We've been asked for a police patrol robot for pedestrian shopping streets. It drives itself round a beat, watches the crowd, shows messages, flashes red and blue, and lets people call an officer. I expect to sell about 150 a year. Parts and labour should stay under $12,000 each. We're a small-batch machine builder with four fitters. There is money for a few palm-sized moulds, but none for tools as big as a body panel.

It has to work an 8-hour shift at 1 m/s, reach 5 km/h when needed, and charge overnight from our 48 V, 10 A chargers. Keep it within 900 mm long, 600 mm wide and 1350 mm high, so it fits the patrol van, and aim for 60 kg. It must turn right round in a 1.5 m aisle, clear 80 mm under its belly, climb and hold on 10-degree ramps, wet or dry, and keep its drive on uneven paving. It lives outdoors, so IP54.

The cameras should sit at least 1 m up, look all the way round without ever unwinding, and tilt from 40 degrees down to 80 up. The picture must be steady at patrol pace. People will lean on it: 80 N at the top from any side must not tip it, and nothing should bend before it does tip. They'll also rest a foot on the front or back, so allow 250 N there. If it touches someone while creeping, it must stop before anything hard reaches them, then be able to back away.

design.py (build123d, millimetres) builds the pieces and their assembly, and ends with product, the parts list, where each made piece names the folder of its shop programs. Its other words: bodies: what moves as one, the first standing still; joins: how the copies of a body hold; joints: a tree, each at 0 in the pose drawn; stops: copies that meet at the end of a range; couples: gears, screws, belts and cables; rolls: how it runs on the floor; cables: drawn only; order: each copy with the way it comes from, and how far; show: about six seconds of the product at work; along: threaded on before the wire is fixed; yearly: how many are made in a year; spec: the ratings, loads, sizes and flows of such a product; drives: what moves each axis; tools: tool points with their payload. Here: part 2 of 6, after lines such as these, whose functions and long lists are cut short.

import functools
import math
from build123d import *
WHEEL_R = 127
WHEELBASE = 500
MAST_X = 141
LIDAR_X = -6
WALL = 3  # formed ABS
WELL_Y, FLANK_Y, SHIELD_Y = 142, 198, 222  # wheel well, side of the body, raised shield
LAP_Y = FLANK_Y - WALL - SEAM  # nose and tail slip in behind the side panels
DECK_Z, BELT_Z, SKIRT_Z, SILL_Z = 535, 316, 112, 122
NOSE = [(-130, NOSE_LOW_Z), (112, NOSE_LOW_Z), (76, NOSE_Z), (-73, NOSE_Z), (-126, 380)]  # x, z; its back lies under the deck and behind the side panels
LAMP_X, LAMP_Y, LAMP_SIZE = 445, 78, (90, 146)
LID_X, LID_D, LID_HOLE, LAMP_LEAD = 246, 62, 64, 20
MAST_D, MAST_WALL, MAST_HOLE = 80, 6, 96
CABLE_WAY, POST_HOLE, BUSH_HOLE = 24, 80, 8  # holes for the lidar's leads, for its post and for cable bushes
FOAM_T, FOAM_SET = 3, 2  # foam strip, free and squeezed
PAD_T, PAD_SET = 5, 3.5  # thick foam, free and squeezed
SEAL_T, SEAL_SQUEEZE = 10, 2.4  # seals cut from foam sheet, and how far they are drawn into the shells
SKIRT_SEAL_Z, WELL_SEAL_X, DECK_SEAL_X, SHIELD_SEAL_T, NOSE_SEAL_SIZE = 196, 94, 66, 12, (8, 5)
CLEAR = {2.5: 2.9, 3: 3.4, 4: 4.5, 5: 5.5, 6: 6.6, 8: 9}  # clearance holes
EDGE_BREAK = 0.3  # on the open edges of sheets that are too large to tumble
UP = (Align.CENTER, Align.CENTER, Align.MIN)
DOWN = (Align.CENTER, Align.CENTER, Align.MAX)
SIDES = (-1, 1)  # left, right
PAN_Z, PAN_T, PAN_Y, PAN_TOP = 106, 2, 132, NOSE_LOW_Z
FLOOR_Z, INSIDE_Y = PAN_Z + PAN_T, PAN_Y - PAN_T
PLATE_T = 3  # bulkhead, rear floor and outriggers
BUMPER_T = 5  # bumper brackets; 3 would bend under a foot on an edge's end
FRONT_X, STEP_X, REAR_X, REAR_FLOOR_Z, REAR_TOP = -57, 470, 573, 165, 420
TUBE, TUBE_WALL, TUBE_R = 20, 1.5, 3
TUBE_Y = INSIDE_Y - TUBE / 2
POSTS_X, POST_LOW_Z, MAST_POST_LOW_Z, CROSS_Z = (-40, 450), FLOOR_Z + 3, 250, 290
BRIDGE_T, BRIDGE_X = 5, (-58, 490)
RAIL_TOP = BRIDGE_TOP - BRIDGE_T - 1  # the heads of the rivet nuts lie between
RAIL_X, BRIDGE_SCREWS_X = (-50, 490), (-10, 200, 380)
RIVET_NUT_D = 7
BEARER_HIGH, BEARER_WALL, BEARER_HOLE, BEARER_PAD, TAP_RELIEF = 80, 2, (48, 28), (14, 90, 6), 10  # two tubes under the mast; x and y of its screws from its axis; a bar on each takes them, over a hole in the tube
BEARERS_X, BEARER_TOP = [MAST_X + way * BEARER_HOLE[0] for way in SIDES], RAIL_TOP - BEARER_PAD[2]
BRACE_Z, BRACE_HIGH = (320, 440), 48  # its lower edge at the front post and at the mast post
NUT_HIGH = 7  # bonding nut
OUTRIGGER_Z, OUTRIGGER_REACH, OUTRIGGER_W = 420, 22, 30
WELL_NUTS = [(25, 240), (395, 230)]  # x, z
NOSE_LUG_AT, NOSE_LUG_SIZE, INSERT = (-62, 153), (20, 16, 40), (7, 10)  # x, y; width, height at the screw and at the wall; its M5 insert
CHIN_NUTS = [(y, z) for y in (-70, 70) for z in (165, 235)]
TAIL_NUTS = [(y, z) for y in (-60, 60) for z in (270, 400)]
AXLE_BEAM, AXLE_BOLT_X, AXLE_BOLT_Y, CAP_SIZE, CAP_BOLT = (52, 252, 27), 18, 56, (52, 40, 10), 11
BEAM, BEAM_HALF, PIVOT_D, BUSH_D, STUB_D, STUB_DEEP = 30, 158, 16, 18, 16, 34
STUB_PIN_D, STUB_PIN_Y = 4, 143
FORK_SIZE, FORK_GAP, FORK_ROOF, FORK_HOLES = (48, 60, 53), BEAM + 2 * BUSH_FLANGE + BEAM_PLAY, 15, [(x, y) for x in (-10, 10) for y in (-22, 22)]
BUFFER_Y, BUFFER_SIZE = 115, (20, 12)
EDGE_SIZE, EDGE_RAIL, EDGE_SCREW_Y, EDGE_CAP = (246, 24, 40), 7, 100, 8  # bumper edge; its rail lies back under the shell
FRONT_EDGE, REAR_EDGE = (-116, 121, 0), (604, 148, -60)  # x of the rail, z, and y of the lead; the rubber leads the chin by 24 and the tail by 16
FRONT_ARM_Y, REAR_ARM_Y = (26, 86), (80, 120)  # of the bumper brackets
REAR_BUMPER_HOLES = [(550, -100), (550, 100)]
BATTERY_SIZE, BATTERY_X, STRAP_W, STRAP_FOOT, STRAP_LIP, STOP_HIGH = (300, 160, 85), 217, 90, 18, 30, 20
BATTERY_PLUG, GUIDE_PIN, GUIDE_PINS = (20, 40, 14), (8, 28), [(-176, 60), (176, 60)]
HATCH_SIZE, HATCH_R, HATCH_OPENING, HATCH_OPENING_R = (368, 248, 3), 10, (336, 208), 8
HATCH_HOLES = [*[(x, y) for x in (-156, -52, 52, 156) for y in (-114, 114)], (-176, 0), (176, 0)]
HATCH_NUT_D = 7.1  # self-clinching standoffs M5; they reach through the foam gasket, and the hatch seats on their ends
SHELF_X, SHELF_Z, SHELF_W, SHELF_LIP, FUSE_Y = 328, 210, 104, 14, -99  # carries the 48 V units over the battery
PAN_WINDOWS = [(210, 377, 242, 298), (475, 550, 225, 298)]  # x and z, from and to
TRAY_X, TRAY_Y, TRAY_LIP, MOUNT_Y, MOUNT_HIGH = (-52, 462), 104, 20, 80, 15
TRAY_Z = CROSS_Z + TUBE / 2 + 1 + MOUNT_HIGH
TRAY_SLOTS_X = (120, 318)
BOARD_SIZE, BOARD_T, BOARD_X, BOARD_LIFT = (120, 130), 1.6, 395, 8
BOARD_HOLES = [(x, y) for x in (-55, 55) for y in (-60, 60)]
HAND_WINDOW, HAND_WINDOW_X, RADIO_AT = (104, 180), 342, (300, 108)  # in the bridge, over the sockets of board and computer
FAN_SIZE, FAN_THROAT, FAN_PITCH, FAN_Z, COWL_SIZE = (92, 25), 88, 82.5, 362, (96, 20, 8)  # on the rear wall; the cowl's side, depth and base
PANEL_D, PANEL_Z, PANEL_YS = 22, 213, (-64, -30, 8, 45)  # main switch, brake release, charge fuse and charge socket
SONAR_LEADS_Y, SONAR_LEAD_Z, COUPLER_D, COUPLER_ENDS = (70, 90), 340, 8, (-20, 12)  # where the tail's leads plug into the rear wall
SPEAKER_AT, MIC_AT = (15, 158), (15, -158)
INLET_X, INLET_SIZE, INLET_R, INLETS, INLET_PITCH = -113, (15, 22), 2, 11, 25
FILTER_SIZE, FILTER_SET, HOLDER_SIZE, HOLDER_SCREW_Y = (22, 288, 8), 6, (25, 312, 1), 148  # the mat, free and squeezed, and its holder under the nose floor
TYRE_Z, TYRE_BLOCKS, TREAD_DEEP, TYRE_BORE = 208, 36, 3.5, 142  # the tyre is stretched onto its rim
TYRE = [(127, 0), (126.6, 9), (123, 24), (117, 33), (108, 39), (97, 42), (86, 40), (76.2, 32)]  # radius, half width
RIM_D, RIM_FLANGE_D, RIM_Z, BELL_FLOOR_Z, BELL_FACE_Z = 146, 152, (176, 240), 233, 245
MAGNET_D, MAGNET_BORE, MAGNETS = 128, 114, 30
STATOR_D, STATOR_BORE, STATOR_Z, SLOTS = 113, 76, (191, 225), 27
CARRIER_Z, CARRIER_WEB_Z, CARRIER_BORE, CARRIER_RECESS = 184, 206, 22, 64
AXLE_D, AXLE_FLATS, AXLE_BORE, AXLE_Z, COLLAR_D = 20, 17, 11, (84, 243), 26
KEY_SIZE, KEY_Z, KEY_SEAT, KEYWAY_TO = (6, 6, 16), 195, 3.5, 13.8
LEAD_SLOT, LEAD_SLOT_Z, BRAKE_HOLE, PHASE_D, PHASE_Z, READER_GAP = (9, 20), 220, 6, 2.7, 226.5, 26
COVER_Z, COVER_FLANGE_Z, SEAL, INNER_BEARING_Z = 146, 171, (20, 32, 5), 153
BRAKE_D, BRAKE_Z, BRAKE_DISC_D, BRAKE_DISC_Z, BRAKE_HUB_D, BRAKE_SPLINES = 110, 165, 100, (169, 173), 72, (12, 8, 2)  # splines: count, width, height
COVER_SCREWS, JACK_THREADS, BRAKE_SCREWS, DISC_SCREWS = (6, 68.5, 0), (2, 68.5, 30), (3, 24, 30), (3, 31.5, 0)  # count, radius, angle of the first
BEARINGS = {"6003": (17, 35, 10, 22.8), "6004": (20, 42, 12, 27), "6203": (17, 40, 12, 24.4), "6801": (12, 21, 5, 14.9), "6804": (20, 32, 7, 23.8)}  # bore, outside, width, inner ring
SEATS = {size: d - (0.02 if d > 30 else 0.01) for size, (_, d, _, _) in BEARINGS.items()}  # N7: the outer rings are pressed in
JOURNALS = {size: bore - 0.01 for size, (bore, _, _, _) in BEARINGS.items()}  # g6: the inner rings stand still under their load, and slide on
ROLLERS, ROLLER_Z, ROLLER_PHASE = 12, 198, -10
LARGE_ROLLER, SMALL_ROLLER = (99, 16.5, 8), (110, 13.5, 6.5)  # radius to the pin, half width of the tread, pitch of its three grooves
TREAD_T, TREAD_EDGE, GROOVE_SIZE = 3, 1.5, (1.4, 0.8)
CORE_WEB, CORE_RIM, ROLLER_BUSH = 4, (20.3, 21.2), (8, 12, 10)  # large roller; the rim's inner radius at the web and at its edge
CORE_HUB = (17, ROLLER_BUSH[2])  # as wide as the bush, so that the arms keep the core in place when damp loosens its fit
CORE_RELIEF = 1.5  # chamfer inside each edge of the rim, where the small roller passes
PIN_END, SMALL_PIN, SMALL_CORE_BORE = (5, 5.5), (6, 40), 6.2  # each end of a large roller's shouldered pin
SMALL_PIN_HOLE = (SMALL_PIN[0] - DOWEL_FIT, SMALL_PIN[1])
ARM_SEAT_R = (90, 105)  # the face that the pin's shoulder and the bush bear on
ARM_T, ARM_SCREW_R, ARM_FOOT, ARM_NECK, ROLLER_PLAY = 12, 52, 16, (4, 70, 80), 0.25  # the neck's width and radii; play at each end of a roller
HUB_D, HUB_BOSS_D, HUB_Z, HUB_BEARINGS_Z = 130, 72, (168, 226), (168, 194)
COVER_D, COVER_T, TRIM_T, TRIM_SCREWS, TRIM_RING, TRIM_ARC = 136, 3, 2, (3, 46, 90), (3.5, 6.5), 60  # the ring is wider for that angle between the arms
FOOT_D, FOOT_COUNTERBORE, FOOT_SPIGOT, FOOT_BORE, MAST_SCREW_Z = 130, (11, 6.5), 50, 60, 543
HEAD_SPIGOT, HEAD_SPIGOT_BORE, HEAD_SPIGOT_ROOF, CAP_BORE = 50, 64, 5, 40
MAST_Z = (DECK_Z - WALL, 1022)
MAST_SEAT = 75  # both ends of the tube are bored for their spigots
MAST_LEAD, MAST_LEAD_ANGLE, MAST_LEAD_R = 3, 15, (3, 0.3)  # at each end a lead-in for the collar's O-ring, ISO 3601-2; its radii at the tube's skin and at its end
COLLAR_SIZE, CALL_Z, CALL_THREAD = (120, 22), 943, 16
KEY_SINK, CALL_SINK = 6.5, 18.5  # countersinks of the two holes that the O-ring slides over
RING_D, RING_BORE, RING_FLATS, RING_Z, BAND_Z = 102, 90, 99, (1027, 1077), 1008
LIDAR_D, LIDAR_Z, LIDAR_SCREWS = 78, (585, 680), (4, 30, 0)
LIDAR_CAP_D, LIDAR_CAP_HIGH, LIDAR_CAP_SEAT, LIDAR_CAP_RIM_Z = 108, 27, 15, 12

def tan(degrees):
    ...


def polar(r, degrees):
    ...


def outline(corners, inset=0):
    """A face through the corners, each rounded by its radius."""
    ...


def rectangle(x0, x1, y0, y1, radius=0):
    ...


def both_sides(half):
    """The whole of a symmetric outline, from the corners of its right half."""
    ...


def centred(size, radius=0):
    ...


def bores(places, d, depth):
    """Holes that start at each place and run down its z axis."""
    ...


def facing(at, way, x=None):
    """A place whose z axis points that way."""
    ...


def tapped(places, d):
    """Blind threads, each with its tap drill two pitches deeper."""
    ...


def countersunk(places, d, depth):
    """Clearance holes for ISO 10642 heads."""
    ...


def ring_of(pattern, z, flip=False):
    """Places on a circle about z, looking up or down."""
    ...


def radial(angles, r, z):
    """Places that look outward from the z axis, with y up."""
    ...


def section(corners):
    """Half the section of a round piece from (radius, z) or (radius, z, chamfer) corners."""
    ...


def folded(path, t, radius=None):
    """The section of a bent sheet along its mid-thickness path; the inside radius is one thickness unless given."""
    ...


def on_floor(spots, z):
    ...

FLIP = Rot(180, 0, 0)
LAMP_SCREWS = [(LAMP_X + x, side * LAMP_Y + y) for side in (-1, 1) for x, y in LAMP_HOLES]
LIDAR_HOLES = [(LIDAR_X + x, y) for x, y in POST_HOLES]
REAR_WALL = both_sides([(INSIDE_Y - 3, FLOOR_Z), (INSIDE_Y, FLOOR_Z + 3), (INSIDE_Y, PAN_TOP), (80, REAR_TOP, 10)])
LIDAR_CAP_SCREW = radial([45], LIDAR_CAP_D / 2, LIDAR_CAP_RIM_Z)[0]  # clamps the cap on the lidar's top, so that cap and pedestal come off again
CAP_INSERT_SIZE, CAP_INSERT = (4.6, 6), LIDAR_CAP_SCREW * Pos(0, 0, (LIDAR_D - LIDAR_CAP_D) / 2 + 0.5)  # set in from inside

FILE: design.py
def make_lidar_cap():
    r, seat, high, deep = LIDAR_CAP_D / 2, LIDAR_D / 2 + 0.2, LIDAR_CAP_HIGH, LIDAR_CAP_SEAT
    with BuildPart() as cap:
        with BuildSketch(Plane.XZ):
            with BuildLine():
                Polyline((0, high - 3), (18, high - 4.2), (seat - 4, high - 9), (seat - 4, deep), (seat, deep), (seat, 0), (seat + 2.5, 0), (seat + 2.5, 6), (r - 3, 9))
                ThreePointArc((r - 3, 9), (r, LIDAR_CAP_RIM_Z), (r - 2, 15.5))
                ThreePointArc((r - 2, 15.5), (r / 2, high - 3), (0, high))
                Line((0, high), (0, high - 3))
            make_face()
        revolve(axis=Axis.Z)
        add(bores([LIDAR_CAP_SCREW * Pos(0, 0, 1)], CLEAR[3], r - seat), mode=Mode.SUBTRACT)
        add(bores([CAP_INSERT * Pos(0, 0, CAP_INSERT_SIZE[1])], CAP_INSERT_SIZE[0] + 0.2, CAP_INSERT_SIZE[1] + 1), mode=Mode.SUBTRACT)
    return cap.part


# ================================================================ frame
def ears(place, span):
    """The two screws of a unit that stands on ears."""
    return [place * Pos(0, side * span / 2) for side in SIDES]


# units on ears: place, distance between the screws
FUSE = Pos(SHELF_X, FUSE_Y, SHELF_Z - PAN_T) * Rot(0, 0, 90) * FLIP, 78  # hangs under the shelf, facing the hatch
SHELF_UNITS = [(Pos(SHELF_X, y, SHELF_Z) * Rot(0, 0, 90), span) for y, span in ((-72, 54), (-32, 64), (16, 84), (63, 64), (100, 74))]
CONTACTOR, BATTERY_SOCKET, CONVERTER, CHARGE_GUARD, EDGE_MONITOR = SHELF_UNITS
SOCKET_WALL, SOCKET_DEEP = 4, 17  # the funnel of the battery's socket
DRIVE = Pos(430, 0, FLOOR_Z), 0  # screwed from below, and drawn out through the hatch
DRIVE_HOLES = [Pos(x, y) * FLIP for x in (-20, 20) for y in (-60, 60)]
COMPUTER, ROUTER, STANDBY_CELL = (Pos(220, 0, TRAY_Z + 2), 180), (Pos(56, 0, TRAY_Z + 2), 136), (Pos(-20, 0, TRAY_Z + 2), 84)
SONAR_HUB = Pos(388, -84, TRAY_Z + 2) * Rot(0, 0, 90), 76
SPEAKER = Pos(*SPEAKER_AT, PAN_TOP + 2) * Rot(0, 0, 90), 60
IMU = Pos(0, 0, FLOOR_Z + AXLE_BEAM[2]) * Rot(0, 0, 90), 2 * AXLE_BOLT_X
EAR_T = 3
SHELF_EARS = [place for unit in [FUSE, *SHELF_UNITS] for place in ears(*unit)]
TRAY_EARS = [*ears(*COMPUTER), *ears(*ROUTER), *ears(*STANDBY_CELL), *ears(*SONAR_HUB)]
AXLE_BOLTS = [(x, y) for x in (-AXLE_BOLT_X, AXLE_BOLT_X) for y in (-AXLE_BOLT_Y, AXLE_BOLT_Y)]
HATCH, PACK = Pos(BATTERY_X, 0, PAN_Z), Pos(BATTERY_X, 0, PAN_Z - FOAM_SET)
STRAP_HALF = BATTERY_SIZE[1] / 2 + 1 + PAN_T
STRAP_HOLES = [(x, side * (STRAP_HALF + STRAP_FOOT - 8)) for side in SIDES for x in (-30, 30)]
BATTERY_STOPS = [(side * (BATTERY_SIZE[0] / 2 + 5), y) for side in SIDES for y in (-25, 25)]
CLINCH = {4: (7.9, 5.4, 2), 5: (8.7, 6.4, 2), 6: (11, 8.7, 4)}  # body, shank, height
FAN = facing((REAR_X - PLATE_T, 0, FAN_Z), (-1, 0, 0), (0, -1, 0))
FAN_HOLES = [(x * FAN_PITCH / 2, y * FAN_PITCH / 2) for x in SIDES for y in SIDES]
HOLDER_HOLES, HOLDER_STANDOFF_D = [(INLET_X, side * HOLDER_SCREW_Y) for side in SIDES], 7.1
REAR_STUDS = [(WHEELBASE, -BUFFER_Y), (WHEELBASE, BUFFER_Y), *REAR_BUMPER_HOLES]
FRONT_LEAD_Z, REAR_LEAD = FLOOR_Z + 9, (REAR_BUMPER_HOLES[0][0], REAR_EDGE[2])  # where the bumpers' leads come in


def make_floor_pan():
    side, floor = PAN_Y - PAN_T / 2, PAN_Z + PAN_T / 2
    with BuildPart() as pan:
        extrude(Plane.YZ.offset(FRONT_X) * folded([(-side, PAN_TOP), (-side, floor), (side, floor), (side, PAN_TOP)], PAN_T), amount=REAR_X - FRONT_X)
        with BuildSketch(Plane.XZ):
            add(outline([(STEP_X, 0), (REAR_X + 1, 0), (REAR_X + 1, REAR_FLOOR_Z), (STEP_X, REAR_FLOOR_Z, 4)]))  # room for the rear beam
            with Locations((0, WHEEL_R)):
                Circle(AXLE_D / 2 + 0.5)
            with Locations(*WELL_NUTS):
                Circle(CLEAR[6] / 2)
            add([outline(rectangle(*window, 15)) for window in PAN_WINDOWS])
        extrude(amount=PAN_Y, both=True, mode=Mode.SUBTRACT)
        with BuildSketch(HATCH):
            RectangleRounded(*HATCH_OPENING, HATCH_OPENING_R)
            with Locations(*HATCH_HOLES):
                Circle(HATCH_NUT_D / 2)
            with Locations(*GUIDE_PINS):
                Circle(CLEAR[GUIDE_PIN[0]] / 2)
        extrude(amount=PAN_T, mode=Mode.SUBTRACT)
        add(bores(on_floor(AXLE_BOLTS, FLOOR_Z), CLEAR[6], PAN_T), mode=Mode.SUBTRACT)
        add(bores(on_floor(CAP_BOLTS, FLOOR_Z), CLEAR[8], PAN_T), mode=Mode.SUBTRACT)
        add(bores([DRIVE[0] * hole * FLIP for hole in DRIVE_HOLES], CLEAR[4], PAN_T), mode=Mode.SUBTRACT)
    return pan.part


def make_battery_hatch():
    with BuildPart() as hatch:
        with BuildSketch():
            RectangleRounded(*HATCH_SIZE[:2], HATCH_R)
            for spots, d in ((HATCH_HOLES, CLEAR[5]), (STRAP_HOLES + BATTERY_STOPS + GUIDE_PINS, CLINCH[5][1])):
                with Locations(*spots):
                    Circle(d / 2, mode=Mode.SUBTRACT)
        extrude(amount=HATCH_SIZE[2])
        chamfer(hatch.faces().sort_by(Axis.Z)[0].outer_wire().edges(), EDGE_BREAK)
    return hatch.part


def make_hatch_gasket():
    with BuildPart() as gasket:
        with BuildSketch():
            RectangleRounded(*HATCH_SIZE[:2], HATCH_R)
            RectangleRounded(*HATCH_OPENING, HATCH_OPENING_R, mode=Mode.SUBTRACT)
            for spots, d in ((HATCH_HOLES, HATCH_NUT_D), (GUIDE_PINS, CLEAR[GUIDE_PIN[0]])):
                with Locations(*spots):
                    Circle(d / 2, mode=Mode.SUBTRACT)
        extrude(amount=FOAM_T)
    return gasket.part


def make_shelf():
    x, top = (SHELF_W - PAN_T) / 2, SHELF_Z - PAN_T / 2
    with BuildPart() as shelf:
        extrude(Plane.XZ * folded([(SHELF_X - x, SHELF_Z - SHELF_LIP), (SHELF_X - x, top), (SHELF_X + x, top), (SHELF_X + x, SHELF_Z - SHELF_LIP)], PAN_T), amount=INSIDE_Y, both=True)
        add(bores(SHELF_EARS, CLINCH[4][1], PAN_T), mode=Mode.SUBTRACT)
        extrude(BATTERY_SOCKET[0] * outline(centred(BATTERY_PLUG, 2), -SOCKET_WALL - 0.5), amount=-PAN_T, mode=Mode.SUBTRACT)
    return shelf.part


def make_bulkhead():
    with BuildPart() as bulkhead:
        with BuildSketch():
            add(outline(both_sides([(INSIDE_Y - 3, FLOOR_Z), (INSIDE_Y, FLOOR_Z + 3), (INSIDE_Y, PAN_TOP)])))
            with Locations((0, FRONT_LEAD_Z)):
                Circle(BUSH_HOLE / 2, mode=Mode.SUBTRACT)
            with Locations(*CHIN_NUTS):
                Circle(CLEAR[6] / 2, mode=Mode.SUBTRACT)
        extrude(amount=PLATE_T)
    return bulkhead.part


def make_rear_floor():
    step, floor, wall, top = STEP_X - PLATE_T / 2, REAR_FLOOR_Z + PLATE_T / 2, REAR_X - PLATE_T / 2, REAR_FLOOR_Z + PLATE_T
    with BuildPart() as rear:
        extrude(Plane.XZ * folded([(step, FLOOR_Z), (step, floor), (wall, floor), (wall, REAR_TOP)], PLATE_T), amount=INSIDE_Y, both=True)
        with BuildSketch(Plane.YZ.offset(STEP_X - 10)):
            add(outline(REAR_WALL))
        extrude(amount=REAR_X, mode=Mode.INTERSECT)
        with BuildSketch(Plane.YZ.offset(REAR_X)):
            with Locations(*TAIL_NUTS):
                Circle(CLEAR[6] / 2)
            with Locations(*[(y, PANEL_Z) for y in PANEL_YS]):
                Circle(PANEL_D / 2 + 0.25)
            with Locations(*[(side * y, SONAR_LEAD_Z) for side in SIDES for y in SONAR_LEADS_Y]):
                Circle(COUPLER_D / 2 + 0.25)
            with Locations((0, FAN_Z)):
                Circle(FAN_THROAT / 2)
                with Locations(*FAN_HOLES):
                    Circle(CLEAR[4] / 2)
        extrude(amount=-PLATE_T, mode=Mode.SUBTRACT)
        add(bores([(*REAR_LEAD, top)], BUSH_HOLE, PLATE_T), mode=Mode.SUBTRACT)
        add(bores(on_floor([(WHEELBASE + x, y) for x, y in FORK_HOLES], top), CLEAR[6], PLATE_T), mode=Mode.SUBTRACT)
        add(bores(on_floor(REAR_STUDS, top), CLINCH[6][1], PLATE_T), mode=Mode.SUBTRACT)
    return rear.part


def air_inlets():  # in the shelter of the nose
    with BuildSketch() as inlets:
        with Locations((INLET_X, 0)), GridLocations(0, INLET_PITCH, 1, INLETS):
            RectangleRounded(*INLET_SIZE, INLET_R)
    return inlets.sketch


def nose_floor_rim():
    edge, front, rear = LAP_Y - WALL - 1.5, NOSE[0][0] + 4.5, WELL_SEAL_X + SEAL_T
    return [(front, -edge, 4), (rear, -edge), (rear, edge), (front, edge, 4)]


def make_nose_floor():
    with BuildPart() as floor:
        extrude(outline(nose_floor_rim()), amount=PAN_T)
        chamfer(floor.faces().sort_by(Axis.Z)[0].edges(), EDGE_BREAK)
        with BuildSketch():
            add(outline(rectangle(FRONT_X + PLATE_T - 1, REAR_X, -INSIDE_Y - 0.3, INSIDE_Y + 0.3, 1)))
            with Locations(*[(NOSE_LUG_AT[0], side * NOSE_LUG_AT[1]) for side in SIDES]):
                Circle(CLEAR[6] / 2)
            with Locations(SPEAKER_AT):
                Circle(2.5)
                with PolarLocations(9, 6):
                    Circle(2.5)
                with PolarLocations(17, 10):
                    Circle(2.5)
            with Locations(MIC_AT):
                Circle(1.5)
            add(air_inlets())
            with Locations(*HOLDER_HOLES):
                Circle(HOLDER_STANDOFF_D / 2)
        extrude(amount=PAN_T, mode=Mode.SUBTRACT)
        add(bores([Pos(0, 0, -PAN_TOP) * ear for ear in ears(*SPEAKER)], CLINCH[4][1], PAN_T), mode=Mode.SUBTRACT)
    return floor.part


def make_filter_holder():  # two screws beside the chin let it down, and the mat is changed with no shell off
    wide, long, t = HOLDER_SIZE
    front, rear, low = INLET_X - (wide - t) / 2, INLET_X + (wide - t) / 2, -FILTER_SET - t / 2
    with BuildPart() as holder:
        extrude(Plane.XZ * folded([(front, 0), (front, low), (rear, low), (rear, 0)], t), amount=long / 2, both=True)
        extrude(air_inlets(), amount=-FILTER_SET - t, mode=Mode.SUBTRACT)
        add(bores(on_floor(HOLDER_HOLES, -FILTER_SET), CLEAR[4], t), mode=Mode.SUBTRACT)
    return holder.part


# Rails and bearer pads are welded face down on one flat table. Their holes, and those of the cross tubes, are drilled after welding through one template.
def square_tube(x0, x1, holes=(), high=TUBE, wall=TUBE_WALL, d=RIVET_NUT_D):
    """A length of tube along x, with holes in its top."""
    with BuildPart() as tube:
        with BuildSketch(Plane.YZ.offset(x0)):
            RectangleRounded(TUBE, high, TUBE_R)
            RectangleRounded(TUBE - 2 * wall, high - 2 * wall, TUBE_R - wall, mode=Mode.SUBTRACT)
        extrude(amount=x1 - x0)
        if holes:
            add(bores([(x, 0, high / 2) for x in holes], d, wall + 1), mode=Mode.SUBTRACT)
    return tube.part


def make_post():
    return square_tube(POST_LOW_Z, RAIL_TOP - TUBE)


def make_rail():
    return square_tube(*RAIL_X, BRIDGE_SCREWS_X)


def make_cross_tube():
    return square_tube(TUBE - INSIDE_Y, INSIDE_Y - TUBE, (-MOUNT_Y, MOUNT_Y))


# The 24 rollers of a rear wheel beat at 30 Hz on patrol and at 50 Hz at full speed.
# On two deep bearers, each on its own posts, tied across and braced forward, the mast sways at about 57 Hz: no speed reaches that, and on patrol it shakes 1.4 times as much as the frame.
def make_mast_bearer():
    return square_tube(TUBE - INSIDE_Y, INSIDE_Y - TUBE, (-BEARER_HOLE[1], BEARER_HOLE[1]), BEARER_HIGH, BEARER_WALL, TAP_RELIEF)


def make_bearer_pad():  # leads the foot's load into the bearer's side walls
    with BuildPart() as pad:
        with BuildSketch():
            RectangleRounded(*BEARER_PAD[:2], 3)
            with GridLocations(0, 2 * BEARER_HOLE[1], 1, 2):
                Circle(6 / 2, mode=Mode.SUBTRACT)
        extrude(amount=BEARER_PAD[2])
    return pad.part


def make_mast_post():
    return square_tube(MAST_POST_LOW_Z, RAIL_TOP - TUBE)


def make_tie_tube():
    return square_tube(TUBE - INSIDE_Y, INSIDE_Y - TUBE)


def make_mast_brace():
    front, rear, (low, high) = POSTS_X[0] + TUBE / 2, BEARERS_X[0] - TUBE / 2, BRACE_Z
    with BuildPart() as brace:
        extrude(outline([(front, low), (rear, high), (rear, high + BRACE_HIGH), (front, low + BRACE_HIGH)]), amount=PLATE_T)
    return brace.part


def make_outrigger():
    """Welded to the front or the back of a post; y runs outward."""
    tip = SHIELD_Y - WALL - NUT_HIGH
    with BuildPart() as bracket:
        extrude(folded([(PLATE_T / 2, INSIDE_Y - TUBE + 4), (PLATE_T / 2, tip - PLATE_T / 2), (OUTRIGGER_REACH + 12, tip - PLATE_T / 2)], PLATE_T), amount=OUTRIGGER_W / 2, both=True)
        add(bores([facing((OUTRIGGER_REACH, tip, 0), (0, 1, 0))], CLEAR[6], PLATE_T), mode=Mode.SUBTRACT)
    return bracket.part


BRIDGE_HOLES = [(x, side * TUBE_Y) for x in BRIDGE_SCREWS_X for side in SIDES]
BRIDGE_SUNK, BRIDGE_FREE = BRIDGE_HOLES[:2], BRIDGE_HOLES[2:]  # the two under the nose locate it; the others have 0.8 of play each way
BEARER_HOLES = [(x, side * BEARER_HOLE[1]) for x in BEARERS_X for side in SIDES]


def make_bridge():
    wing, wing_x = LAMP_Y + LAMP_SIZE[1] / 2 - 4, LAMP_X - LAMP_SIZE[0] / 2
    half = [(BRIDGE_X[0], -INSIDE_Y, 8), (wing_x, -INSIDE_Y, 5), (wing_x, -wing, 8), (BRIDGE_X[1], -wing, 8)]
    with BuildPart() as bridge:
        with BuildSketch():
            add(outline([*half, *[(x, -y, r) for x, y, r in half[::-1]]]))
            for spot, d in (((MAST_X, 0), FOOT_D + 4), ((LIDAR_X, 0), CABLE_WAY), ((LID_X, 0), 12), ((LAMP_X, -LAMP_Y), 30), ((LAMP_X, LAMP_Y), 30)):
                with Locations(spot):
                    Circle(d / 2, mode=Mode.SUBTRACT)
            with Locations((HAND_WINDOW_X, 0)):
                RectangleRounded(*HAND_WINDOW, 15, mode=Mode.SUBTRACT)
            with Locations(*BRIDGE_FREE):
                Circle(CLEAR[6] / 2, mode=Mode.SUBTRACT)
            with Locations(*LAMP_SCREWS, *LIDAR_HOLES):
                Circle(4 / 2, mode=Mode.SUBTRACT)
        extrude(amount=BRIDGE_T)
        add(countersunk(on_floor(BRIDGE_SUNK, BRIDGE_T), 5, BRIDGE_T), mode=Mode.SUBTRACT)
    return bridge.part


CAP_Y = AXLE_BEAM[1] / 2 - CAP_SIZE[1] / 2
CAP_HOLES = [(x, y) for x in (-AXLE_BOLT_X, AXLE_BOLT_X) for y in (-CAP_BOLT, CAP_BOLT)]
CAP_BOLTS = [(x, side * CAP_Y + y) for side in SIDES for x, y in CAP_HOLES]
IMU_HOLES = [(-AXLE_BOLT_X, 0), (AXLE_BOLT_X, 0)]
AXLE_SEAT = WHEEL_R - AXLE_FLATS / 2 - FLOOR_Z


def make_axle_beam():
    high = AXLE_BEAM[2]
    with BuildPart() as beam:
        Box(*AXLE_BEAM, align=UP)
        with Locations((0, 0, AXLE_SEAT)):
            Box(AXLE_D + 0.2, AXLE_BEAM[1], high, align=UP, mode=Mode.SUBTRACT)
        add(bores(on_floor(CAP_BOLTS, high), CLEAR[8], high), mode=Mode.SUBTRACT)
        add(tapped([Pos(x, y) * FLIP for x, y in AXLE_BOLTS], 6), mode=Mode.SUBTRACT)
        add(tapped(on_floor(IMU_HOLES, high), 4), mode=Mode.SUBTRACT)
    return beam.part


def make_axle_cap():  # stands 0.5 clear of the beam, so its screws squeeze the flats; they come from under the robot, with 8 N m on each
    with BuildPart() as cap:
        with BuildSketch():
            RectangleRounded(*CAP_SIZE[:2], 4)
            with Locations(*CAP_HOLES):
                Circle(8 / 2, mode=Mode.SUBTRACT)
        extrude(amount=CAP_SIZE[2])
    return cap.part


def edge_screws(edge, way):
    return [facing((edge[0] - way * BUMPER_T, y, edge[1]), (-way, 0, 0)) for y in (-EDGE_SCREW_Y, EDGE_SCREW_Y)]

def bumper_bracket(root, z, edge, way, tip, arm):
    """Two arms, each between those two y, at height z, from x = root out to the bar that carries the rubber edge."""
    x, bar = edge[0] - way * BUMPER_T / 2, EDGE_SIZE[0] / 2 - 3
    with BuildPart() as bracket:
        extrude(Plane.XZ * folded([(root, z), (x, z), (x, tip)], BUMPER_T), amount=bar, both=True)
        with BuildSketch(Plane.XY.offset(z)):
            gaps = [(-arm[0], arm[0])] + [(-2 * bar, -arm[1]), (arm[1], 2 * bar)] * (arm[1] < bar)
            add([outline(rectangle(*sorted((root - way * 9, x - way * 14)), *gap, 6)) for gap in gaps])
        extrude(amount=BUMPER_T, both=True, mode=Mode.SUBTRACT)
        add(bores(edge_screws(edge, way), CLEAR[4], BUMPER_T), mode=Mode.SUBTRACT)
        add(bores([facing((edge[0], edge[2], edge[1]), (way, 0, 0))], 7, BUMPER_T), mode=Mode.SUBTRACT)
    return bracket.part


def make_front_bumper():
    with BuildPart() as bracket:
        add(bumper_bracket(AXLE_BOLT_X + 12, PAN_Z - BUMPER_T / 2, FRONT_EDGE, -1, FRONT_EDGE[1] + 10, FRONT_ARM_Y))
        add(bores(on_floor(AXLE_BOLTS, PAN_Z), CLEAR[6], BUMPER_T), mode=Mode.SUBTRACT)
    return bracket.part


def make_rear_bumper():
    with BuildPart() as bracket:
        add(bumper_bracket(REAR_BUMPER_HOLES[0][0] - 12, REAR_FLOOR_Z - BUMPER_T / 2, REAR_EDGE, 1, REAR_EDGE[1] - 11, REAR_ARM_Y))
        add(bores(on_floor(REAR_BUMPER_HOLES, REAR_FLOOR_Z), CLEAR[6], BUMPER_T), mode=Mode.SUBTRACT)
    return bracket.part


def make_battery_clamp():
    x, foot, top = STRAP_HALF - PAN_T / 2, PAN_T / 2, BATTERY_SIZE[2] + PAD_SET + PAN_T / 2
    with BuildPart() as clamp:
        extrude(Plane.XZ * folded([(STRAP_HALF - STRAP_LIP, top), (x, top), (x, foot), (STRAP_HALF + STRAP_FOOT, foot)], PAN_T), amount=STRAP_W / 2, both=True)
        add(bores([(y, x, PAN_T) for x, y in STRAP_HOLES[2:]], CLEAR[5], PAN_T), mode=Mode.SUBTRACT)
    return clamp.part


def make_battery_pad():
    with BuildPart() as pad:
        extrude(outline(rectangle(STRAP_HALF - STRAP_LIP, BATTERY_SIZE[1] / 2 - 4, -STRAP_W / 2, STRAP_W / 2, 4)), amount=PAD_T)
    return pad.part


MOUNTS = [(x, y) for x in POSTS_X for y in (-MOUNT_Y, MOUNT_Y)]
BOARD_POSTS = [(BOARD_X + x, y) for x, y in BOARD_HOLES]


def make_tray():
    with BuildPart() as tray:
        extrude(Plane.YZ.offset(TRAY_X[0]) * folded([(1 - TRAY_Y, TRAY_Z + TRAY_LIP), (1 - TRAY_Y, TRAY_Z + 1), (TRAY_Y - 1, TRAY_Z + 1), (TRAY_Y - 1, TRAY_Z + TRAY_LIP)], 2), amount=TRAY_X[1] - TRAY_X[0])
        with BuildSketch(Plane.XY.offset(TRAY_Z)):
            with Locations(*[(x, 0) for x in TRAY_SLOTS_X]):  # cable ways
                RectangleRounded(32, 170, 12)
            for spots, d in ((MOUNTS, CLEAR[5]), (BOARD_POSTS, 4.2)):
                with Locations(*spots):
                    Circle(d / 2)
        extrude(amount=2, mode=Mode.SUBTRACT)
        add(bores(TRAY_EARS, CLINCH[4][1], 2), mode=Mode.SUBTRACT)
    return tray.part


def make_control_board():
    with BuildPart() as board:
        with BuildSketch():
            Rectangle(*BOARD_SIZE)
            with Locations(*BOARD_HOLES):
                Circle(3.2 / 2, mode=Mode.SUBTRACT)
        extrude(amount=BOARD_T)
    return board.part


# ================================================================ rear beam, about its pivot
FORK_TOP = REAR_FLOOR_Z - WHEEL_R
PIN_LOCK = Pos((FORK_SIZE[0] + FORK_GAP) / 4, 0, FORK_TOP - FORK_SIZE[2]) * FLIP  # set screw that keeps the pin from turning
CLIP = {16: (15.2, 1, 22), 20: (19, 1.2, 23.6), 22: (21, 1.2, 29)}  # DIN 471: groove, thickness, outside


def make_pivot_fork():
    with BuildPart() as fork:
        with Locations((0, 0, FORK_TOP)):
            Box(*FORK_SIZE, align=DOWN)
        with Locations((0, 0, FORK_TOP - FORK_ROOF)):
            Box(FORK_GAP, FORK_SIZE[1], FORK_SIZE[2], align=DOWN, mode=Mode.SUBTRACT)
        Cylinder(PIVOT_D / 2, FORK_SIZE[0], rotation=(0, 90, 0), mode=Mode.SUBTRACT)
        add(bores(on_floor(FORK_HOLES, FORK_TOP), 6, FORK_ROOF), mode=Mode.SUBTRACT)
        add(bores([PIN_LOCK], 4, FORK_SIZE[2] - FORK_TOP), mode=Mode.SUBTRACT)
    return fork.part


def make_pivot_pin():
    r, groove, end = PIVOT_D / 2 - 0.02, CLIP[PIVOT_D][0] / 2, -FORK_SIZE[0]
    with BuildPart() as pin:
        revolve(section([(0, end - 4), (r, end - 4, 0.8), (r, end - 1.1), (groove, end - 1.1), (groove, end), (r, end), (r, 0), (10.5, 0), (10.5, 4, 0.8), (0, 4)]), Axis.Z)
    return pin.part


BEAM_ENDS = [facing((0, side * BEAM_HALF, 0), (0, side, 0)) for side in SIDES]
BEAM_PINS = [facing((BEAM / 2, side * STUB_PIN_Y, 0), (1, 0, 0)) for side in SIDES]  # a spring pin keeps each stub axle in
STUB_PIN = radial([0], STUB_D / 2 + 0.5, STUB_PIN_Y)


def make_rear_beam():
    with BuildPart() as beam:
        Box(BEAM, 2 * BEAM_HALF, BEAM)
        Cylinder(BUSH_D / 2, BEAM, rotation=(0, 90, 0), mode=Mode.SUBTRACT)
        add(bores(BEAM_ENDS, STUB_D, STUB_DEEP), mode=Mode.SUBTRACT)
        add(bores(BEAM_PINS, STUB_PIN_D, BEAM), mode=Mode.SUBTRACT)
    return beam.part


HUB_NUT_Z = HUB_BEARINGS_Z[1] + BEARINGS["6203"][2]


def make_stub_axle():
    shank, seat, end = STUB_D / 2 + 0.02, BEARINGS["6203"][0] / 2 - 0.005, HUB_Z[1] - 1
    with BuildPart() as stub:
        revolve(section([(0, BEAM_HALF - 30), (shank, BEAM_HALF - 30, 1), (shank, BEAM_HALF), (11.5, BEAM_HALF), (11.5, HUB_Z[0]), (seat, HUB_Z[0]), (seat, HUB_NUT_Z - 2, 0.5),
                         (6, HUB_NUT_Z - 2), (6, end, 1), (0, end)]), Axis.Z)
        add(bores(STUB_PIN, STUB_PIN_D, STUB_D + 1), mode=Mode.SUBTRACT)
    return stub.part


# ================================================================ hub motor
# The cover's bearing locates the wheel, between the axle's collar and a circlip; the bell's bearing floats on its journal.
OUTER_BEARING_Z, BEARING_FLOAT = BELL_FLOOR_Z, 0.5
COVER_CLIP_Z = INNER_BEARING_Z - CLIP[AXLE_D][1] - 0.1


def make_motor_axle():
    shank, r, tip = AXLE_D / 2 - 0.1, JOURNALS["6004"] / 2, JOURNALS["6003"] / 2
    collar, seat, groove, shoulder = COLLAR_D / 2, CARRIER_BORE / 2 - 0.01, CLIP[CARRIER_BORE][0] / 2, OUTER_BEARING_Z - BEARING_FLOAT
    with BuildPart() as axle:
        revolve(section([(AXLE_BORE / 2, AXLE_Z[0]), (shank, AXLE_Z[0], 0.8), (shank, COVER_Z - 3), (r, COVER_Z - 2), (r, COVER_CLIP_Z), (CLIP[AXLE_D][0] / 2, COVER_CLIP_Z),
                         (CLIP[AXLE_D][0] / 2, INNER_BEARING_Z), (r, INNER_BEARING_Z), (r, BRAKE_Z), (collar, BRAKE_Z), (collar, CARRIER_Z), (seat, CARRIER_Z), (seat, CARRIER_WEB_Z), (groove, CARRIER_WEB_Z),
                         (groove, CARRIER_WEB_Z + 1.3), (seat, CARRIER_WEB_Z + 1.3), (seat, shoulder, 0.5), (tip, shoulder), (tip, AXLE_Z[1], 0.5), (AXLE_BORE / 2, AXLE_Z[1])]), Axis.Z)
        with Locations(*[(0, side * (AXLE_FLATS / 2 + 2), AXLE_BEAM[1] / 2) for side in SIDES]):  # flats for the clamp
            Box(AXLE_D, 4, AXLE_BEAM[1] / 2, align=DOWN, mode=Mode.SUBTRACT)
        for z, size, floor in ((KEY_Z, KEY_SIZE[1:], CARRIER_BORE / 2 - KEY_SEAT), (LEAD_SLOT_Z, LEAD_SLOT, 0)):
            with BuildSketch(radial([90], floor, z)[0]):
                SlotOverall(size[1], size[0], rotation=90)
            extrude(amount=AXLE_D, mode=Mode.SUBTRACT)
    return axle.part


BRAKE_LEAD = polar(22, 85)


def make_stator_carrier():
    r = STATOR_BORE / 2 - 0.02
    with BuildPart() as carrier:
        revolve(section([(CARRIER_BORE / 2, CARRIER_Z, 0.5), (r + 1.5, CARRIER_Z), (r + 1.5, STATOR_Z[0]), (r, STATOR_Z[0]), (r, STATOR_Z[1], 0.8), (CARRIER_RECESS / 2, STATOR_Z[1]),
                         (CARRIER_RECESS / 2, CARRIER_WEB_Z), (CARRIER_BORE / 2, CARRIER_WEB_Z)]), Axis.Z)
        extrude(Pos(0, 0, CARRIER_Z) * outline(rectangle(-KEY_SIZE[0] / 2, KEY_SIZE[0] / 2, 0, KEYWAY_TO)), amount=CARRIER_WEB_Z - CARRIER_Z, mode=Mode.SUBTRACT)
        add(bores(ring_of(BRAKE_SCREWS, CARRIER_WEB_Z), CLEAR[4], 30), mode=Mode.SUBTRACT)
        add(bores([(*BRAKE_LEAD, CARRIER_WEB_Z)], BRAKE_HOLE, 30), mode=Mode.SUBTRACT)
    return carrier.part


def make_motor_bell():
    rim, flange, seat = RIM_D / 2, RIM_FLANGE_D / 2, SEATS["6003"] / 2
    with BuildPart() as bell:
        revolve(section([(MAGNET_D / 2, RIM_Z[0], 0.5), (rim, RIM_Z[0], 1), (rim, RIM_Z[1]), (flange, RIM_Z[1]), (flange, BELL_FACE_Z, 2), (seat - 2.5, BELL_FACE_Z), (seat - 2.5, AXLE_Z[1]), (seat, AXLE_Z[1]),
                         (seat, BELL_FLOOR_Z, 0.5), (MAGNET_D / 2 - 3, BELL_FLOOR_Z), (MAGNET_D / 2 - 3, STATOR_Z[1]), (MAGNET_D / 2, STATOR_Z[1])]), Axis.Z)
        add(tapped(ring_of(COVER_SCREWS, RIM_Z[0], flip=True), 4), mode=Mode.SUBTRACT)
        add(tapped(ring_of(TRIM_SCREWS, BELL_FACE_Z), 3), mode=Mode.SUBTRACT)
    return bell.part


def make_motor_cover():
    seat, seal, spigot, wall_z = SEATS["6004"] / 2, SEAL[1] / 2, MAGNET_D / 2 - 0.03, BRAKE_Z - 6
    with BuildPart() as cover:
        revolve(section([(seal, COVER_Z, 0.5), (27, COVER_Z, 1), (27, wall_z), (60, wall_z), (63, COVER_FLANGE_Z), (RIM_FLANGE_D / 2, COVER_FLANGE_Z, 1), (RIM_FLANGE_D / 2, RIM_Z[0]), (spigot, RIM_Z[0]),
                         (spigot, RIM_Z[0] + 3, 0.5), (spigot - 4, RIM_Z[0] + 3), (BRAKE_D / 2 + 1, BRAKE_Z), (seat, BRAKE_Z, 0.5), (seat, INNER_BEARING_Z), (seal - 1.5, INNER_BEARING_Z),
                         (seal - 1.5, COVER_Z + SEAL[2]), (seal, COVER_Z + SEAL[2])]), Axis.Z)
        add(bores(ring_of(COVER_SCREWS, RIM_Z[0]), CLEAR[4], 5), mode=Mode.SUBTRACT)
        add(bores(ring_of(JACK_THREADS, RIM_Z[0]), 5, 5), mode=Mode.SUBTRACT)  # two long screws here let the bell in against the magnets' pull, and push it off
        add(bores(ring_of(DISC_SCREWS, BRAKE_Z), CLEAR[4], 6), mode=Mode.SUBTRACT)
    return cover.part


def make_stator_core():
    yoke, tips = STATOR_BORE / 2 + 4, STATOR_D / 2 - 2
    with BuildPart() as core:
        with BuildSketch(Plane.XY.offset(STATOR_Z[0])):
            Circle(STATOR_D / 2)
            Circle(tips, mode=Mode.SUBTRACT)
            with PolarLocations(STATOR_D / 2, SLOTS, 180 / SLOTS):
                Rectangle(6, 2.5, mode=Mode.SUBTRACT)
            with PolarLocations((yoke + tips) / 2, SLOTS):
                Rectangle(tips - yoke + 2, 4.5)
            Circle(yoke)
            Circle(STATOR_BORE / 2, mode=Mode.SUBTRACT)
        extrude(amount=STATOR_Z[1] - STATOR_Z[0])
    return core.part


def make_stator_coils():
    stack = STATOR_Z[1] - STATOR_Z[0]
    with BuildPart() as coils:
        with BuildSketch(*radial([360 * k / SLOTS for k in range(SLOTS)], STATOR_BORE / 2 + 4.2, sum(STATOR_Z) / 2)):
            RectangleRounded(9.4, stack + 9, 4)
            Rectangle(4.5, stack, mode=Mode.SUBTRACT)
        extrude(amount=11.8)
    return coils.part


def make_magnet_ring():
    with BuildPart() as ring:
        with BuildSketch(Plane.XY.offset(STATOR_Z[0])):
            Circle(MAGNET_D / 2 - 0.02)
            Circle(MAGNET_BORE / 2, mode=Mode.SUBTRACT)
            with PolarLocations(MAGNET_BORE / 2, MAGNETS):
                Rectangle(6, 1.5, mode=Mode.SUBTRACT)
        extrude(amount=STATOR_Z[1] - STATOR_Z[0])
    return ring.part


def make_brake_body():
    """Magnet, springs and armature on one side of the disc, and the counter-plate on the other: the springs' force stays in the brake."""
    r, bore, room, (low, high) = BRAKE_D / 2, COLLAR_D / 2 + 1, BRAKE_HUB_D / 2 + BRAKE_SPLINES[2] + 1, BRAKE_DISC_Z
    with BuildPart() as brake:
        revolve(section([(room, BRAKE_Z + 1), (r, BRAKE_Z + 1), (r, CARRIER_Z, 1), (bore, CARRIER_Z), (bore, high + 1), (room, high + 1), (room, high + 0.15), (BRAKE_DISC_D / 2 + 1, high + 0.15),
                         (BRAKE_DISC_D / 2 + 1, low - 0.15), (room, low - 0.15)]), Axis.Z)
        add(bores(ring_of(BRAKE_SCREWS, CARRIER_Z), 4, 9), mode=Mode.SUBTRACT)
    return brake.part


def brake_splines(play):
    count, wide, high = BRAKE_SPLINES
    with BuildSketch() as splines:
        Circle(BRAKE_HUB_D / 2 + play)
        with PolarLocations(BRAKE_HUB_D / 2, count):
            Rectangle(2 * (high + play), wide + 2 * play)
    return splines.sketch


def make_brake_hub():
    with BuildPart() as hub:
        extrude(Pos(0, 0, BRAKE_Z) * brake_splines(0), amount=BRAKE_DISC_Z[1] - BRAKE_Z)
        add(bores([(0, 0, CARRIER_Z)], 50, CARRIER_Z - BRAKE_Z), mode=Mode.SUBTRACT)
        add(bores(ring_of(DISC_SCREWS, BRAKE_Z, flip=True), 4, BRAKE_DISC_Z[1] - BRAKE_Z), mode=Mode.SUBTRACT)
    return hub.part


def make_brake_disc():  # floats on the hub's splines
    with BuildPart() as disc:
        with BuildSketch(Plane.XY.offset(BRAKE_DISC_Z[0])):
            Circle(BRAKE_DISC_D / 2)
            add(brake_splines(0.05), mode=Mode.SUBTRACT)
        extrude(amount=BRAKE_DISC_Z[1] - BRAKE_DISC_Z[0])
    return disc.part


def make_encoder_reader():
    with BuildPart() as reader:
        with Locations((0, 0, STATOR_Z[1])):
            add(sleeve(50, STATOR_BORE - 1, 1.6))
        with Locations((0, STATOR_BORE / 2, STATOR_Z[1])):  # the phase wires pass here
            Box(READER_GAP, STATOR_BORE, 1.6, align=UP, mode=Mode.SUBTRACT)
        with Locations((0, -30, STATOR_Z[1] + 1.6)):
            Box(12, 6, 2.4, align=UP)
    return reader.part


def make_tyre():
    crown = Edge.make_spline([(r, w) for r, w in [*[(r, -w) for r, w in TYRE[:0:-1]], *TYRE]])
    under = lambda u, deep: crown @ u + (crown % u).rotate(Axis.Z, 90) * deep
    rows = [0.5 + 0.088 * k for k in range(-3, 4)]
    with BuildPart() as tyre:
        with BuildSketch(Plane.XZ):
            with BuildLine():
                wall = Spline(*[under(k / 20, TREAD_DEEP * min(1, max(0, 4.5 - abs(k - 10) / 2))) for k in range(21)])
                Polyline(wall @ 1, (TYRE_BORE / 2, TYRE[-1][1]), (TYRE_BORE / 2, -TYRE[-1][1]), wall @ 0)
            make_face()
        revolve(axis=Axis.Z)
        blocks = []
        for k, u in enumerate(rows):
            lug = Wire([Edge.make_three_point_arc(*[under(u + i * 0.036, 0) for i in (-1, 0, 1)]), *Wire.make_polygon([under(u + 0.036, 0), under(u + 0.036, 6), under(u - 0.036, 6), under(u - 0.036, 0)], close=False).edges()])
            block = Solid.revolve(Plane.XZ * Face(lug), 0.8 * 360 / TYRE_BLOCKS, Axis.Z)
            blocks += [Rot(0, 0, (i + k % 2 / 2 + 0.1) * 360 / TYRE_BLOCKS) * block for i in range(TYRE_BLOCKS)]
        add(blocks)
    return tyre.part


# ================================================================ roller wheel and wheel covers
def roller_r(roller, s):
    """A roller's radius at s along its pin: its outline lies on the wheel's circle."""
    return math.sqrt(WHEEL_R**2 - s**2) - roller[0]


def roller_arc(roller, half, inset):
    return [(roller_r(roller, s) - inset, s) for s in (-half, 0, half)]


@functools.cache
def make_roller_core():  # a wheel's 131 N on the rim's edge bend it 0.1 and stress it with 9 MPa
    half, (root, edge), (hub, wide), web, seat = LARGE_ROLLER[1], CORE_RIM, (size / 2 for size in CORE_HUB), CORE_WEB / 2, ROLLER_BUSH[1] / 2
    side = [(edge, half), (root, web), (hub + 0.3, web), (hub, wide), (seat, wide)]
    with BuildPart() as core:
        with BuildSketch(Plane.XZ) as wheel:
            with BuildLine():
                crown = ThreePointArc(*roller_arc(LARGE_ROLLER, half, TREAD_T))
                Polyline(crown @ 1, *side, *[(r, -s) for r, s in side[::-1]], crown @ 0)
            make_face()
            fillet(wheel.vertices().filter_by_position(Axis.Y, -web, web), 1.5)
            chamfer(wheel.vertices().filter_by_position(Axis.X, edge - 0.1, edge + 0.1), CORE_RELIEF)
        revolve(axis=Axis.Z)
    return core.part


SMALL_CORE = (2 * (WHEEL_R - SMALL_ROLLER[0] - TREAD_T), 2 * SMALL_ROLLER[1] + 1)  # diameter and length; its ends run on the fork


@functools.cache
def make_small_roller_core():  # solid, and its own bearing
    (r, half), bore = (size / 2 for size in SMALL_CORE), SMALL_CORE_BORE / 2
    return turned((bore, -half), (r, -half, 1.5), (r, half, 1.5), (bore, half))


def roller_tread(roller, core):
    (_, half, pitch), (wide, deep) = roller, GROOVE_SIZE
    with BuildPart() as tread:
        with BuildSketch(Plane.XZ):
            with BuildLine():
                crown = ThreePointArc(*roller_arc(roller, half - TREAD_EDGE, 0))
                edge, under = roller_r(roller, half) - TREAD_EDGE, roller_r(roller, half) - TREAD_T - 1
                Polyline(crown @ 1, (edge, half), (under, half), (under, -half), (edge, -half), crown @ 0)
            make_face()
            for s in (-pitch, 0, pitch):
                r = roller_r(roller, s)
                Polygon((r - deep, s - wide / 3), (r + 1, s - wide * 0.75), (r + 1, s + wide * 0.75), (r - deep, s + wide / 3), align=None, mode=Mode.SUBTRACT)
        revolve(axis=Axis.Z)
        add(core, mode=Mode.SUBTRACT)
    return tread.part


def make_roller_tread():
    return roller_tread(LARGE_ROLLER, make_roller_core())


def make_small_roller_tread():
    return roller_tread(SMALL_ROLLER, make_small_roller_core())


# An arm lies with y along its spoke and the wheel's axis at the origin.
ARM_SEAT = ROLLER_BUSH[2] / 2 + ROLLER_PLAY  # from a large roller's middle to the arm
SMALL_AXIS = facing((0, SMALL_ROLLER[0], ARM_T / 2), (1, 0, 0), (0, 1, 0))
LARGE_AXES = [Rot(0, 0, -side * 180 / ROLLERS) * facing((0, LARGE_ROLLER[0], ARM_T / 2), (side, 0, 0), (0, 1, 0)) for side in SIDES]
ARM_PIN_HOLES = [axis * Pos(0, 0, -ARM_SEAT) for axis in LARGE_AXES]


def make_roller_pin():  # its shoulders stop on both arms: they set the bush's end play and the ring's size, and the pin can't walk
    journal, end, tip = ROLLER_BUSH[0] / 2 - 0.01, PIN_END[0] / 2 + 0.01, ARM_SEAT + PIN_END[1]
    return turned((0, -tip), (end, -tip, 0.3), (end, -ARM_SEAT), (journal, -ARM_SEAT, 0.2), (journal, ARM_SEAT, 0.2), (end, ARM_SEAT), (end, tip, 0.3), (0, tip))


def arm_seat(proud=0):
    """Both ends of the arm's right seat, or of a line that far off it."""
    return [tuple(Vector(proud - ARM_SEAT, r).rotate(Axis.Z, -180 / ROLLERS))[:2] for r in ARM_SEAT_R]


def arm_blank(stock):
    """The arm with that much left on its seats."""
    (neck, low, high), inside, outside = ARM_NECK, SMALL_CORE[1] / 2 + ROLLER_PLAY, SMALL_PIN[1] / 2
    crotch, tip, (root, top) = 2 * SMALL_ROLLER[0] - WHEEL_R - 1, SMALL_ROLLER[0] + SMALL_PIN[0], arm_seat(stock)
    with BuildPart() as arm:
        with BuildSketch():
            add(outline(both_sides([(ARM_FOOT / 2, HUB_BOSS_D / 2 - 5), (ARM_FOOT / 2, low - 10, 3), (neck / 2, low, 4), (neck / 2, high, 2), root, top, (outside, ARM_SEAT_R[1]), (outside, tip, 1.5),
                                    (inside, tip, 0.5), (inside, crotch, 1.5)])))
            Circle(HUB_BOSS_D / 2 + 0.2, mode=Mode.SUBTRACT)
            with Locations((0, ARM_SCREW_R)):
                Circle(CLEAR[6] / 2, mode=Mode.SUBTRACT)
        extrude(amount=ARM_T)
    return arm.part


def make_roller_arm():
    with BuildPart() as arm:
        add(arm_blank(0))
        add(bores([SMALL_AXIS * Pos(0, 0, SMALL_PIN[1] / 2)], *SMALL_PIN_HOLE), mode=Mode.SUBTRACT)
        add(bores(ARM_PIN_HOLES, PIN_END[0], PIN_END[1] + 2), mode=Mode.SUBTRACT)
    return arm.part


ARM_Z = ROLLER_Z - ARM_T / 2
ARMS = [Rot(0, 0, ROLLER_PHASE - 360 * k / ROLLERS) for k in range(ROLLERS)]
ARM_HOLES = [arm * Pos(0, ARM_SCREW_R, ARM_Z + ARM_T) * FLIP for arm in ARMS]


def make_roller_hub():
    seat, wide, disc = SEATS["6203"] / 2, BEARINGS["6203"][2], ARM_Z + ARM_T
    with BuildPart() as hub:
        revolve(section([(seat, HUB_Z[0], 0.5), (HUB_BOSS_D / 2, HUB_Z[0], 2), (HUB_BOSS_D / 2, disc), (HUB_D / 2, disc, 1), (HUB_D / 2, HUB_Z[1], 1), (38, HUB_Z[1]), (30, HUB_NUT_Z), (seat, HUB_NUT_Z, 0.5),
                         (seat, HUB_BEARINGS_Z[1]), (seat - 3, HUB_BEARINGS_Z[1]), (seat - 3, HUB_Z[0] + wide), (seat, HUB_Z[0] + wide)]), Axis.Z)
        add(tapped(ARM_HOLES, 6), mode=Mode.SUBTRACT)
        add(tapped(ring_of(TRIM_SCREWS, HUB_Z[1]), 3), mode=Mode.SUBTRACT)
    return hub.part


def make_hub_spacer():
    return sleeve(BEARINGS["6203"][0] + 0.2, 23, HUB_BEARINGS_Z[1] - HUB_BEARINGS_Z[0] - BEARINGS["6203"][2])


def make_wheel_cover():
    with BuildPart() as cover:
        revolve(section([(0, 0), (COVER_D / 2, 0), (COVER_D / 2, COVER_T, 1), (0, COVER_T)]), Axis.Z)
        add(bores(ring_of(TRIM_SCREWS, COVER_T), CLEAR[3], COVER_T), mode=Mode.SUBTRACT)
    return cover.part


def make_wheel_trim():
    """Openwork: a ring, a three-armed frame, a boss and three bars."""
    r, (bars, screw_r, first) = COVER_D / 2 - 1, TRIM_SCREWS
    star = [(*tuple(Vector(x, y).rotate(Axis.Z, turn))[:2], radius) for turn in (0, 120, 240) for x, y, radius in ((*polar(23, 30), 8), (13, r - 3, 6), (-13, r - 3, 6))]
    with BuildPart() as trim:
        with BuildSketch():
            Circle(r)
            Circle(r - TRIM_RING[0], mode=Mode.SUBTRACT)
            for k in range(bars):
                SlotArc(Edge.make_three_point_arc(*[polar(r - TRIM_RING[1] + 2.5, first + (k + 0.5) * 360 / bars + i * TRIM_ARC / 2) for i in (-1, 0, 1)]), 5)
            add(outline(star))
            add(outline(star, 3.5), mode=Mode.SUBTRACT)
            Circle(12.5)
            with PolarLocations(0, bars, first):
                with Locations((screw_r - 8.5, 0)):
                    SlotOverall(28, 10)
                with Locations(((r + 6) / 2, 0)):
                    Rectangle(r - 14, 2)  # ties boss and bar to the ring
                with Locations((screw_r, 0)):
                    Circle(CLEAR[3] / 2, mode=Mode.SUBTRACT)
        extrude(amount=TRIM_T)
    return trim.part


# ================================================================ mast and camera ring; z as on the robot
MAST_SCREWS = radial((60, 180, 300), MAST_D / 2, MAST_SCREW_Z)
COLLAR_SCREW = radial([0], MAST_D / 2 + 20, DECK_Z + 6)[0]
BAND_SCREWS = radial((0, 120, 240, 20), MAST_D / 2 + 10, BAND_Z + 6)  # three clamp; the fourth passes through the mast into the spigot and sets the head's zero
MAST_KEY = BAND_SCREWS[3] * Pos(0, 0, -10)
FOOT_SCREWS = [Pos(x - MAST_X, y, MAST_Z[0]) for x, y in BEARER_HOLES]
HEAD_SOCKET_Z = MAST_Z[1] - HEAD_SPIGOT_ROOF
CALL_BUTTON = radial([180], MAST_D / 2, CALL_Z)[0]
PORT_ANGLES = range(0, 360, 45)
SPIGOT_R = RING_BORE / 2 - 0.05


def make_mast_foot():  # stands through the bridge on the bearers' pads
    spigot, top = MAST_SEAT / 2 - 0.08, MAST_Z[0] + FOOT_SPIGOT
    with BuildPart() as foot:
        revolve(section([(FOOT_BORE / 2, RAIL_TOP, 1), (FOOT_D / 2, RAIL_TOP, 0.5), (FOOT_D / 2, MAST_Z[0], 0.5), (spigot, MAST_Z[0]), (spigot, top, 1), (FOOT_BORE / 2, top, 1)]), Axis.Z)
        add(bores(FOOT_SCREWS, CLEAR[6], MAST_Z[0] - RAIL_TOP), mode=Mode.SUBTRACT)
        add(bores(FOOT_SCREWS, *FOOT_COUNTERBORE), mode=Mode.SUBTRACT)
        add(bores(MAST_SCREWS, 5, 14), mode=Mode.SUBTRACT)
    return foot.part


def make_mast():
    (low, top), r, bore, seat = MAST_Z, MAST_D / 2, MAST_D / 2 - MAST_WALL, MAST_SEAT / 2
    foot, head, tip = low + FOOT_SPIGOT + 1, top - HEAD_SPIGOT - 1, r - MAST_LEAD * tan(MAST_LEAD_ANGLE)
    with BuildPart() as mast:
        revolve(section([(seat, low, 0.5), (tip, low), (r, low + MAST_LEAD), (r, top - MAST_LEAD), (tip, top), (seat, top, 0.5), (seat, head), (bore, head), (bore, foot), (seat, foot)]), Axis.Z)
        for z, radius in zip((top - MAST_LEAD, top, low + MAST_LEAD, low), MAST_LEAD_R * 2):  # under the mast cap and the collar
            fillet(mast.edges().filter_by(GeomType.CIRCLE).filter_by_position(Axis.Z, z - 0.1, z + 0.1).sort_by(SortBy.RADIUS)[-1], radius)
        add(bores(MAST_SCREWS + [MAST_KEY], CLEAR[5], 6), mode=Mode.SUBTRACT)
        add(bores([CALL_BUTTON], CALL_THREAD, 8), mode=Mode.SUBTRACT)
        for place, d in ((MAST_KEY, KEY_SINK), (CALL_BUTTON, CALL_SINK)):
            with Locations(place):
                Cone(d / 2 - 2, d / 2 + 2, 4, mode=Mode.SUBTRACT)
    return mast.part
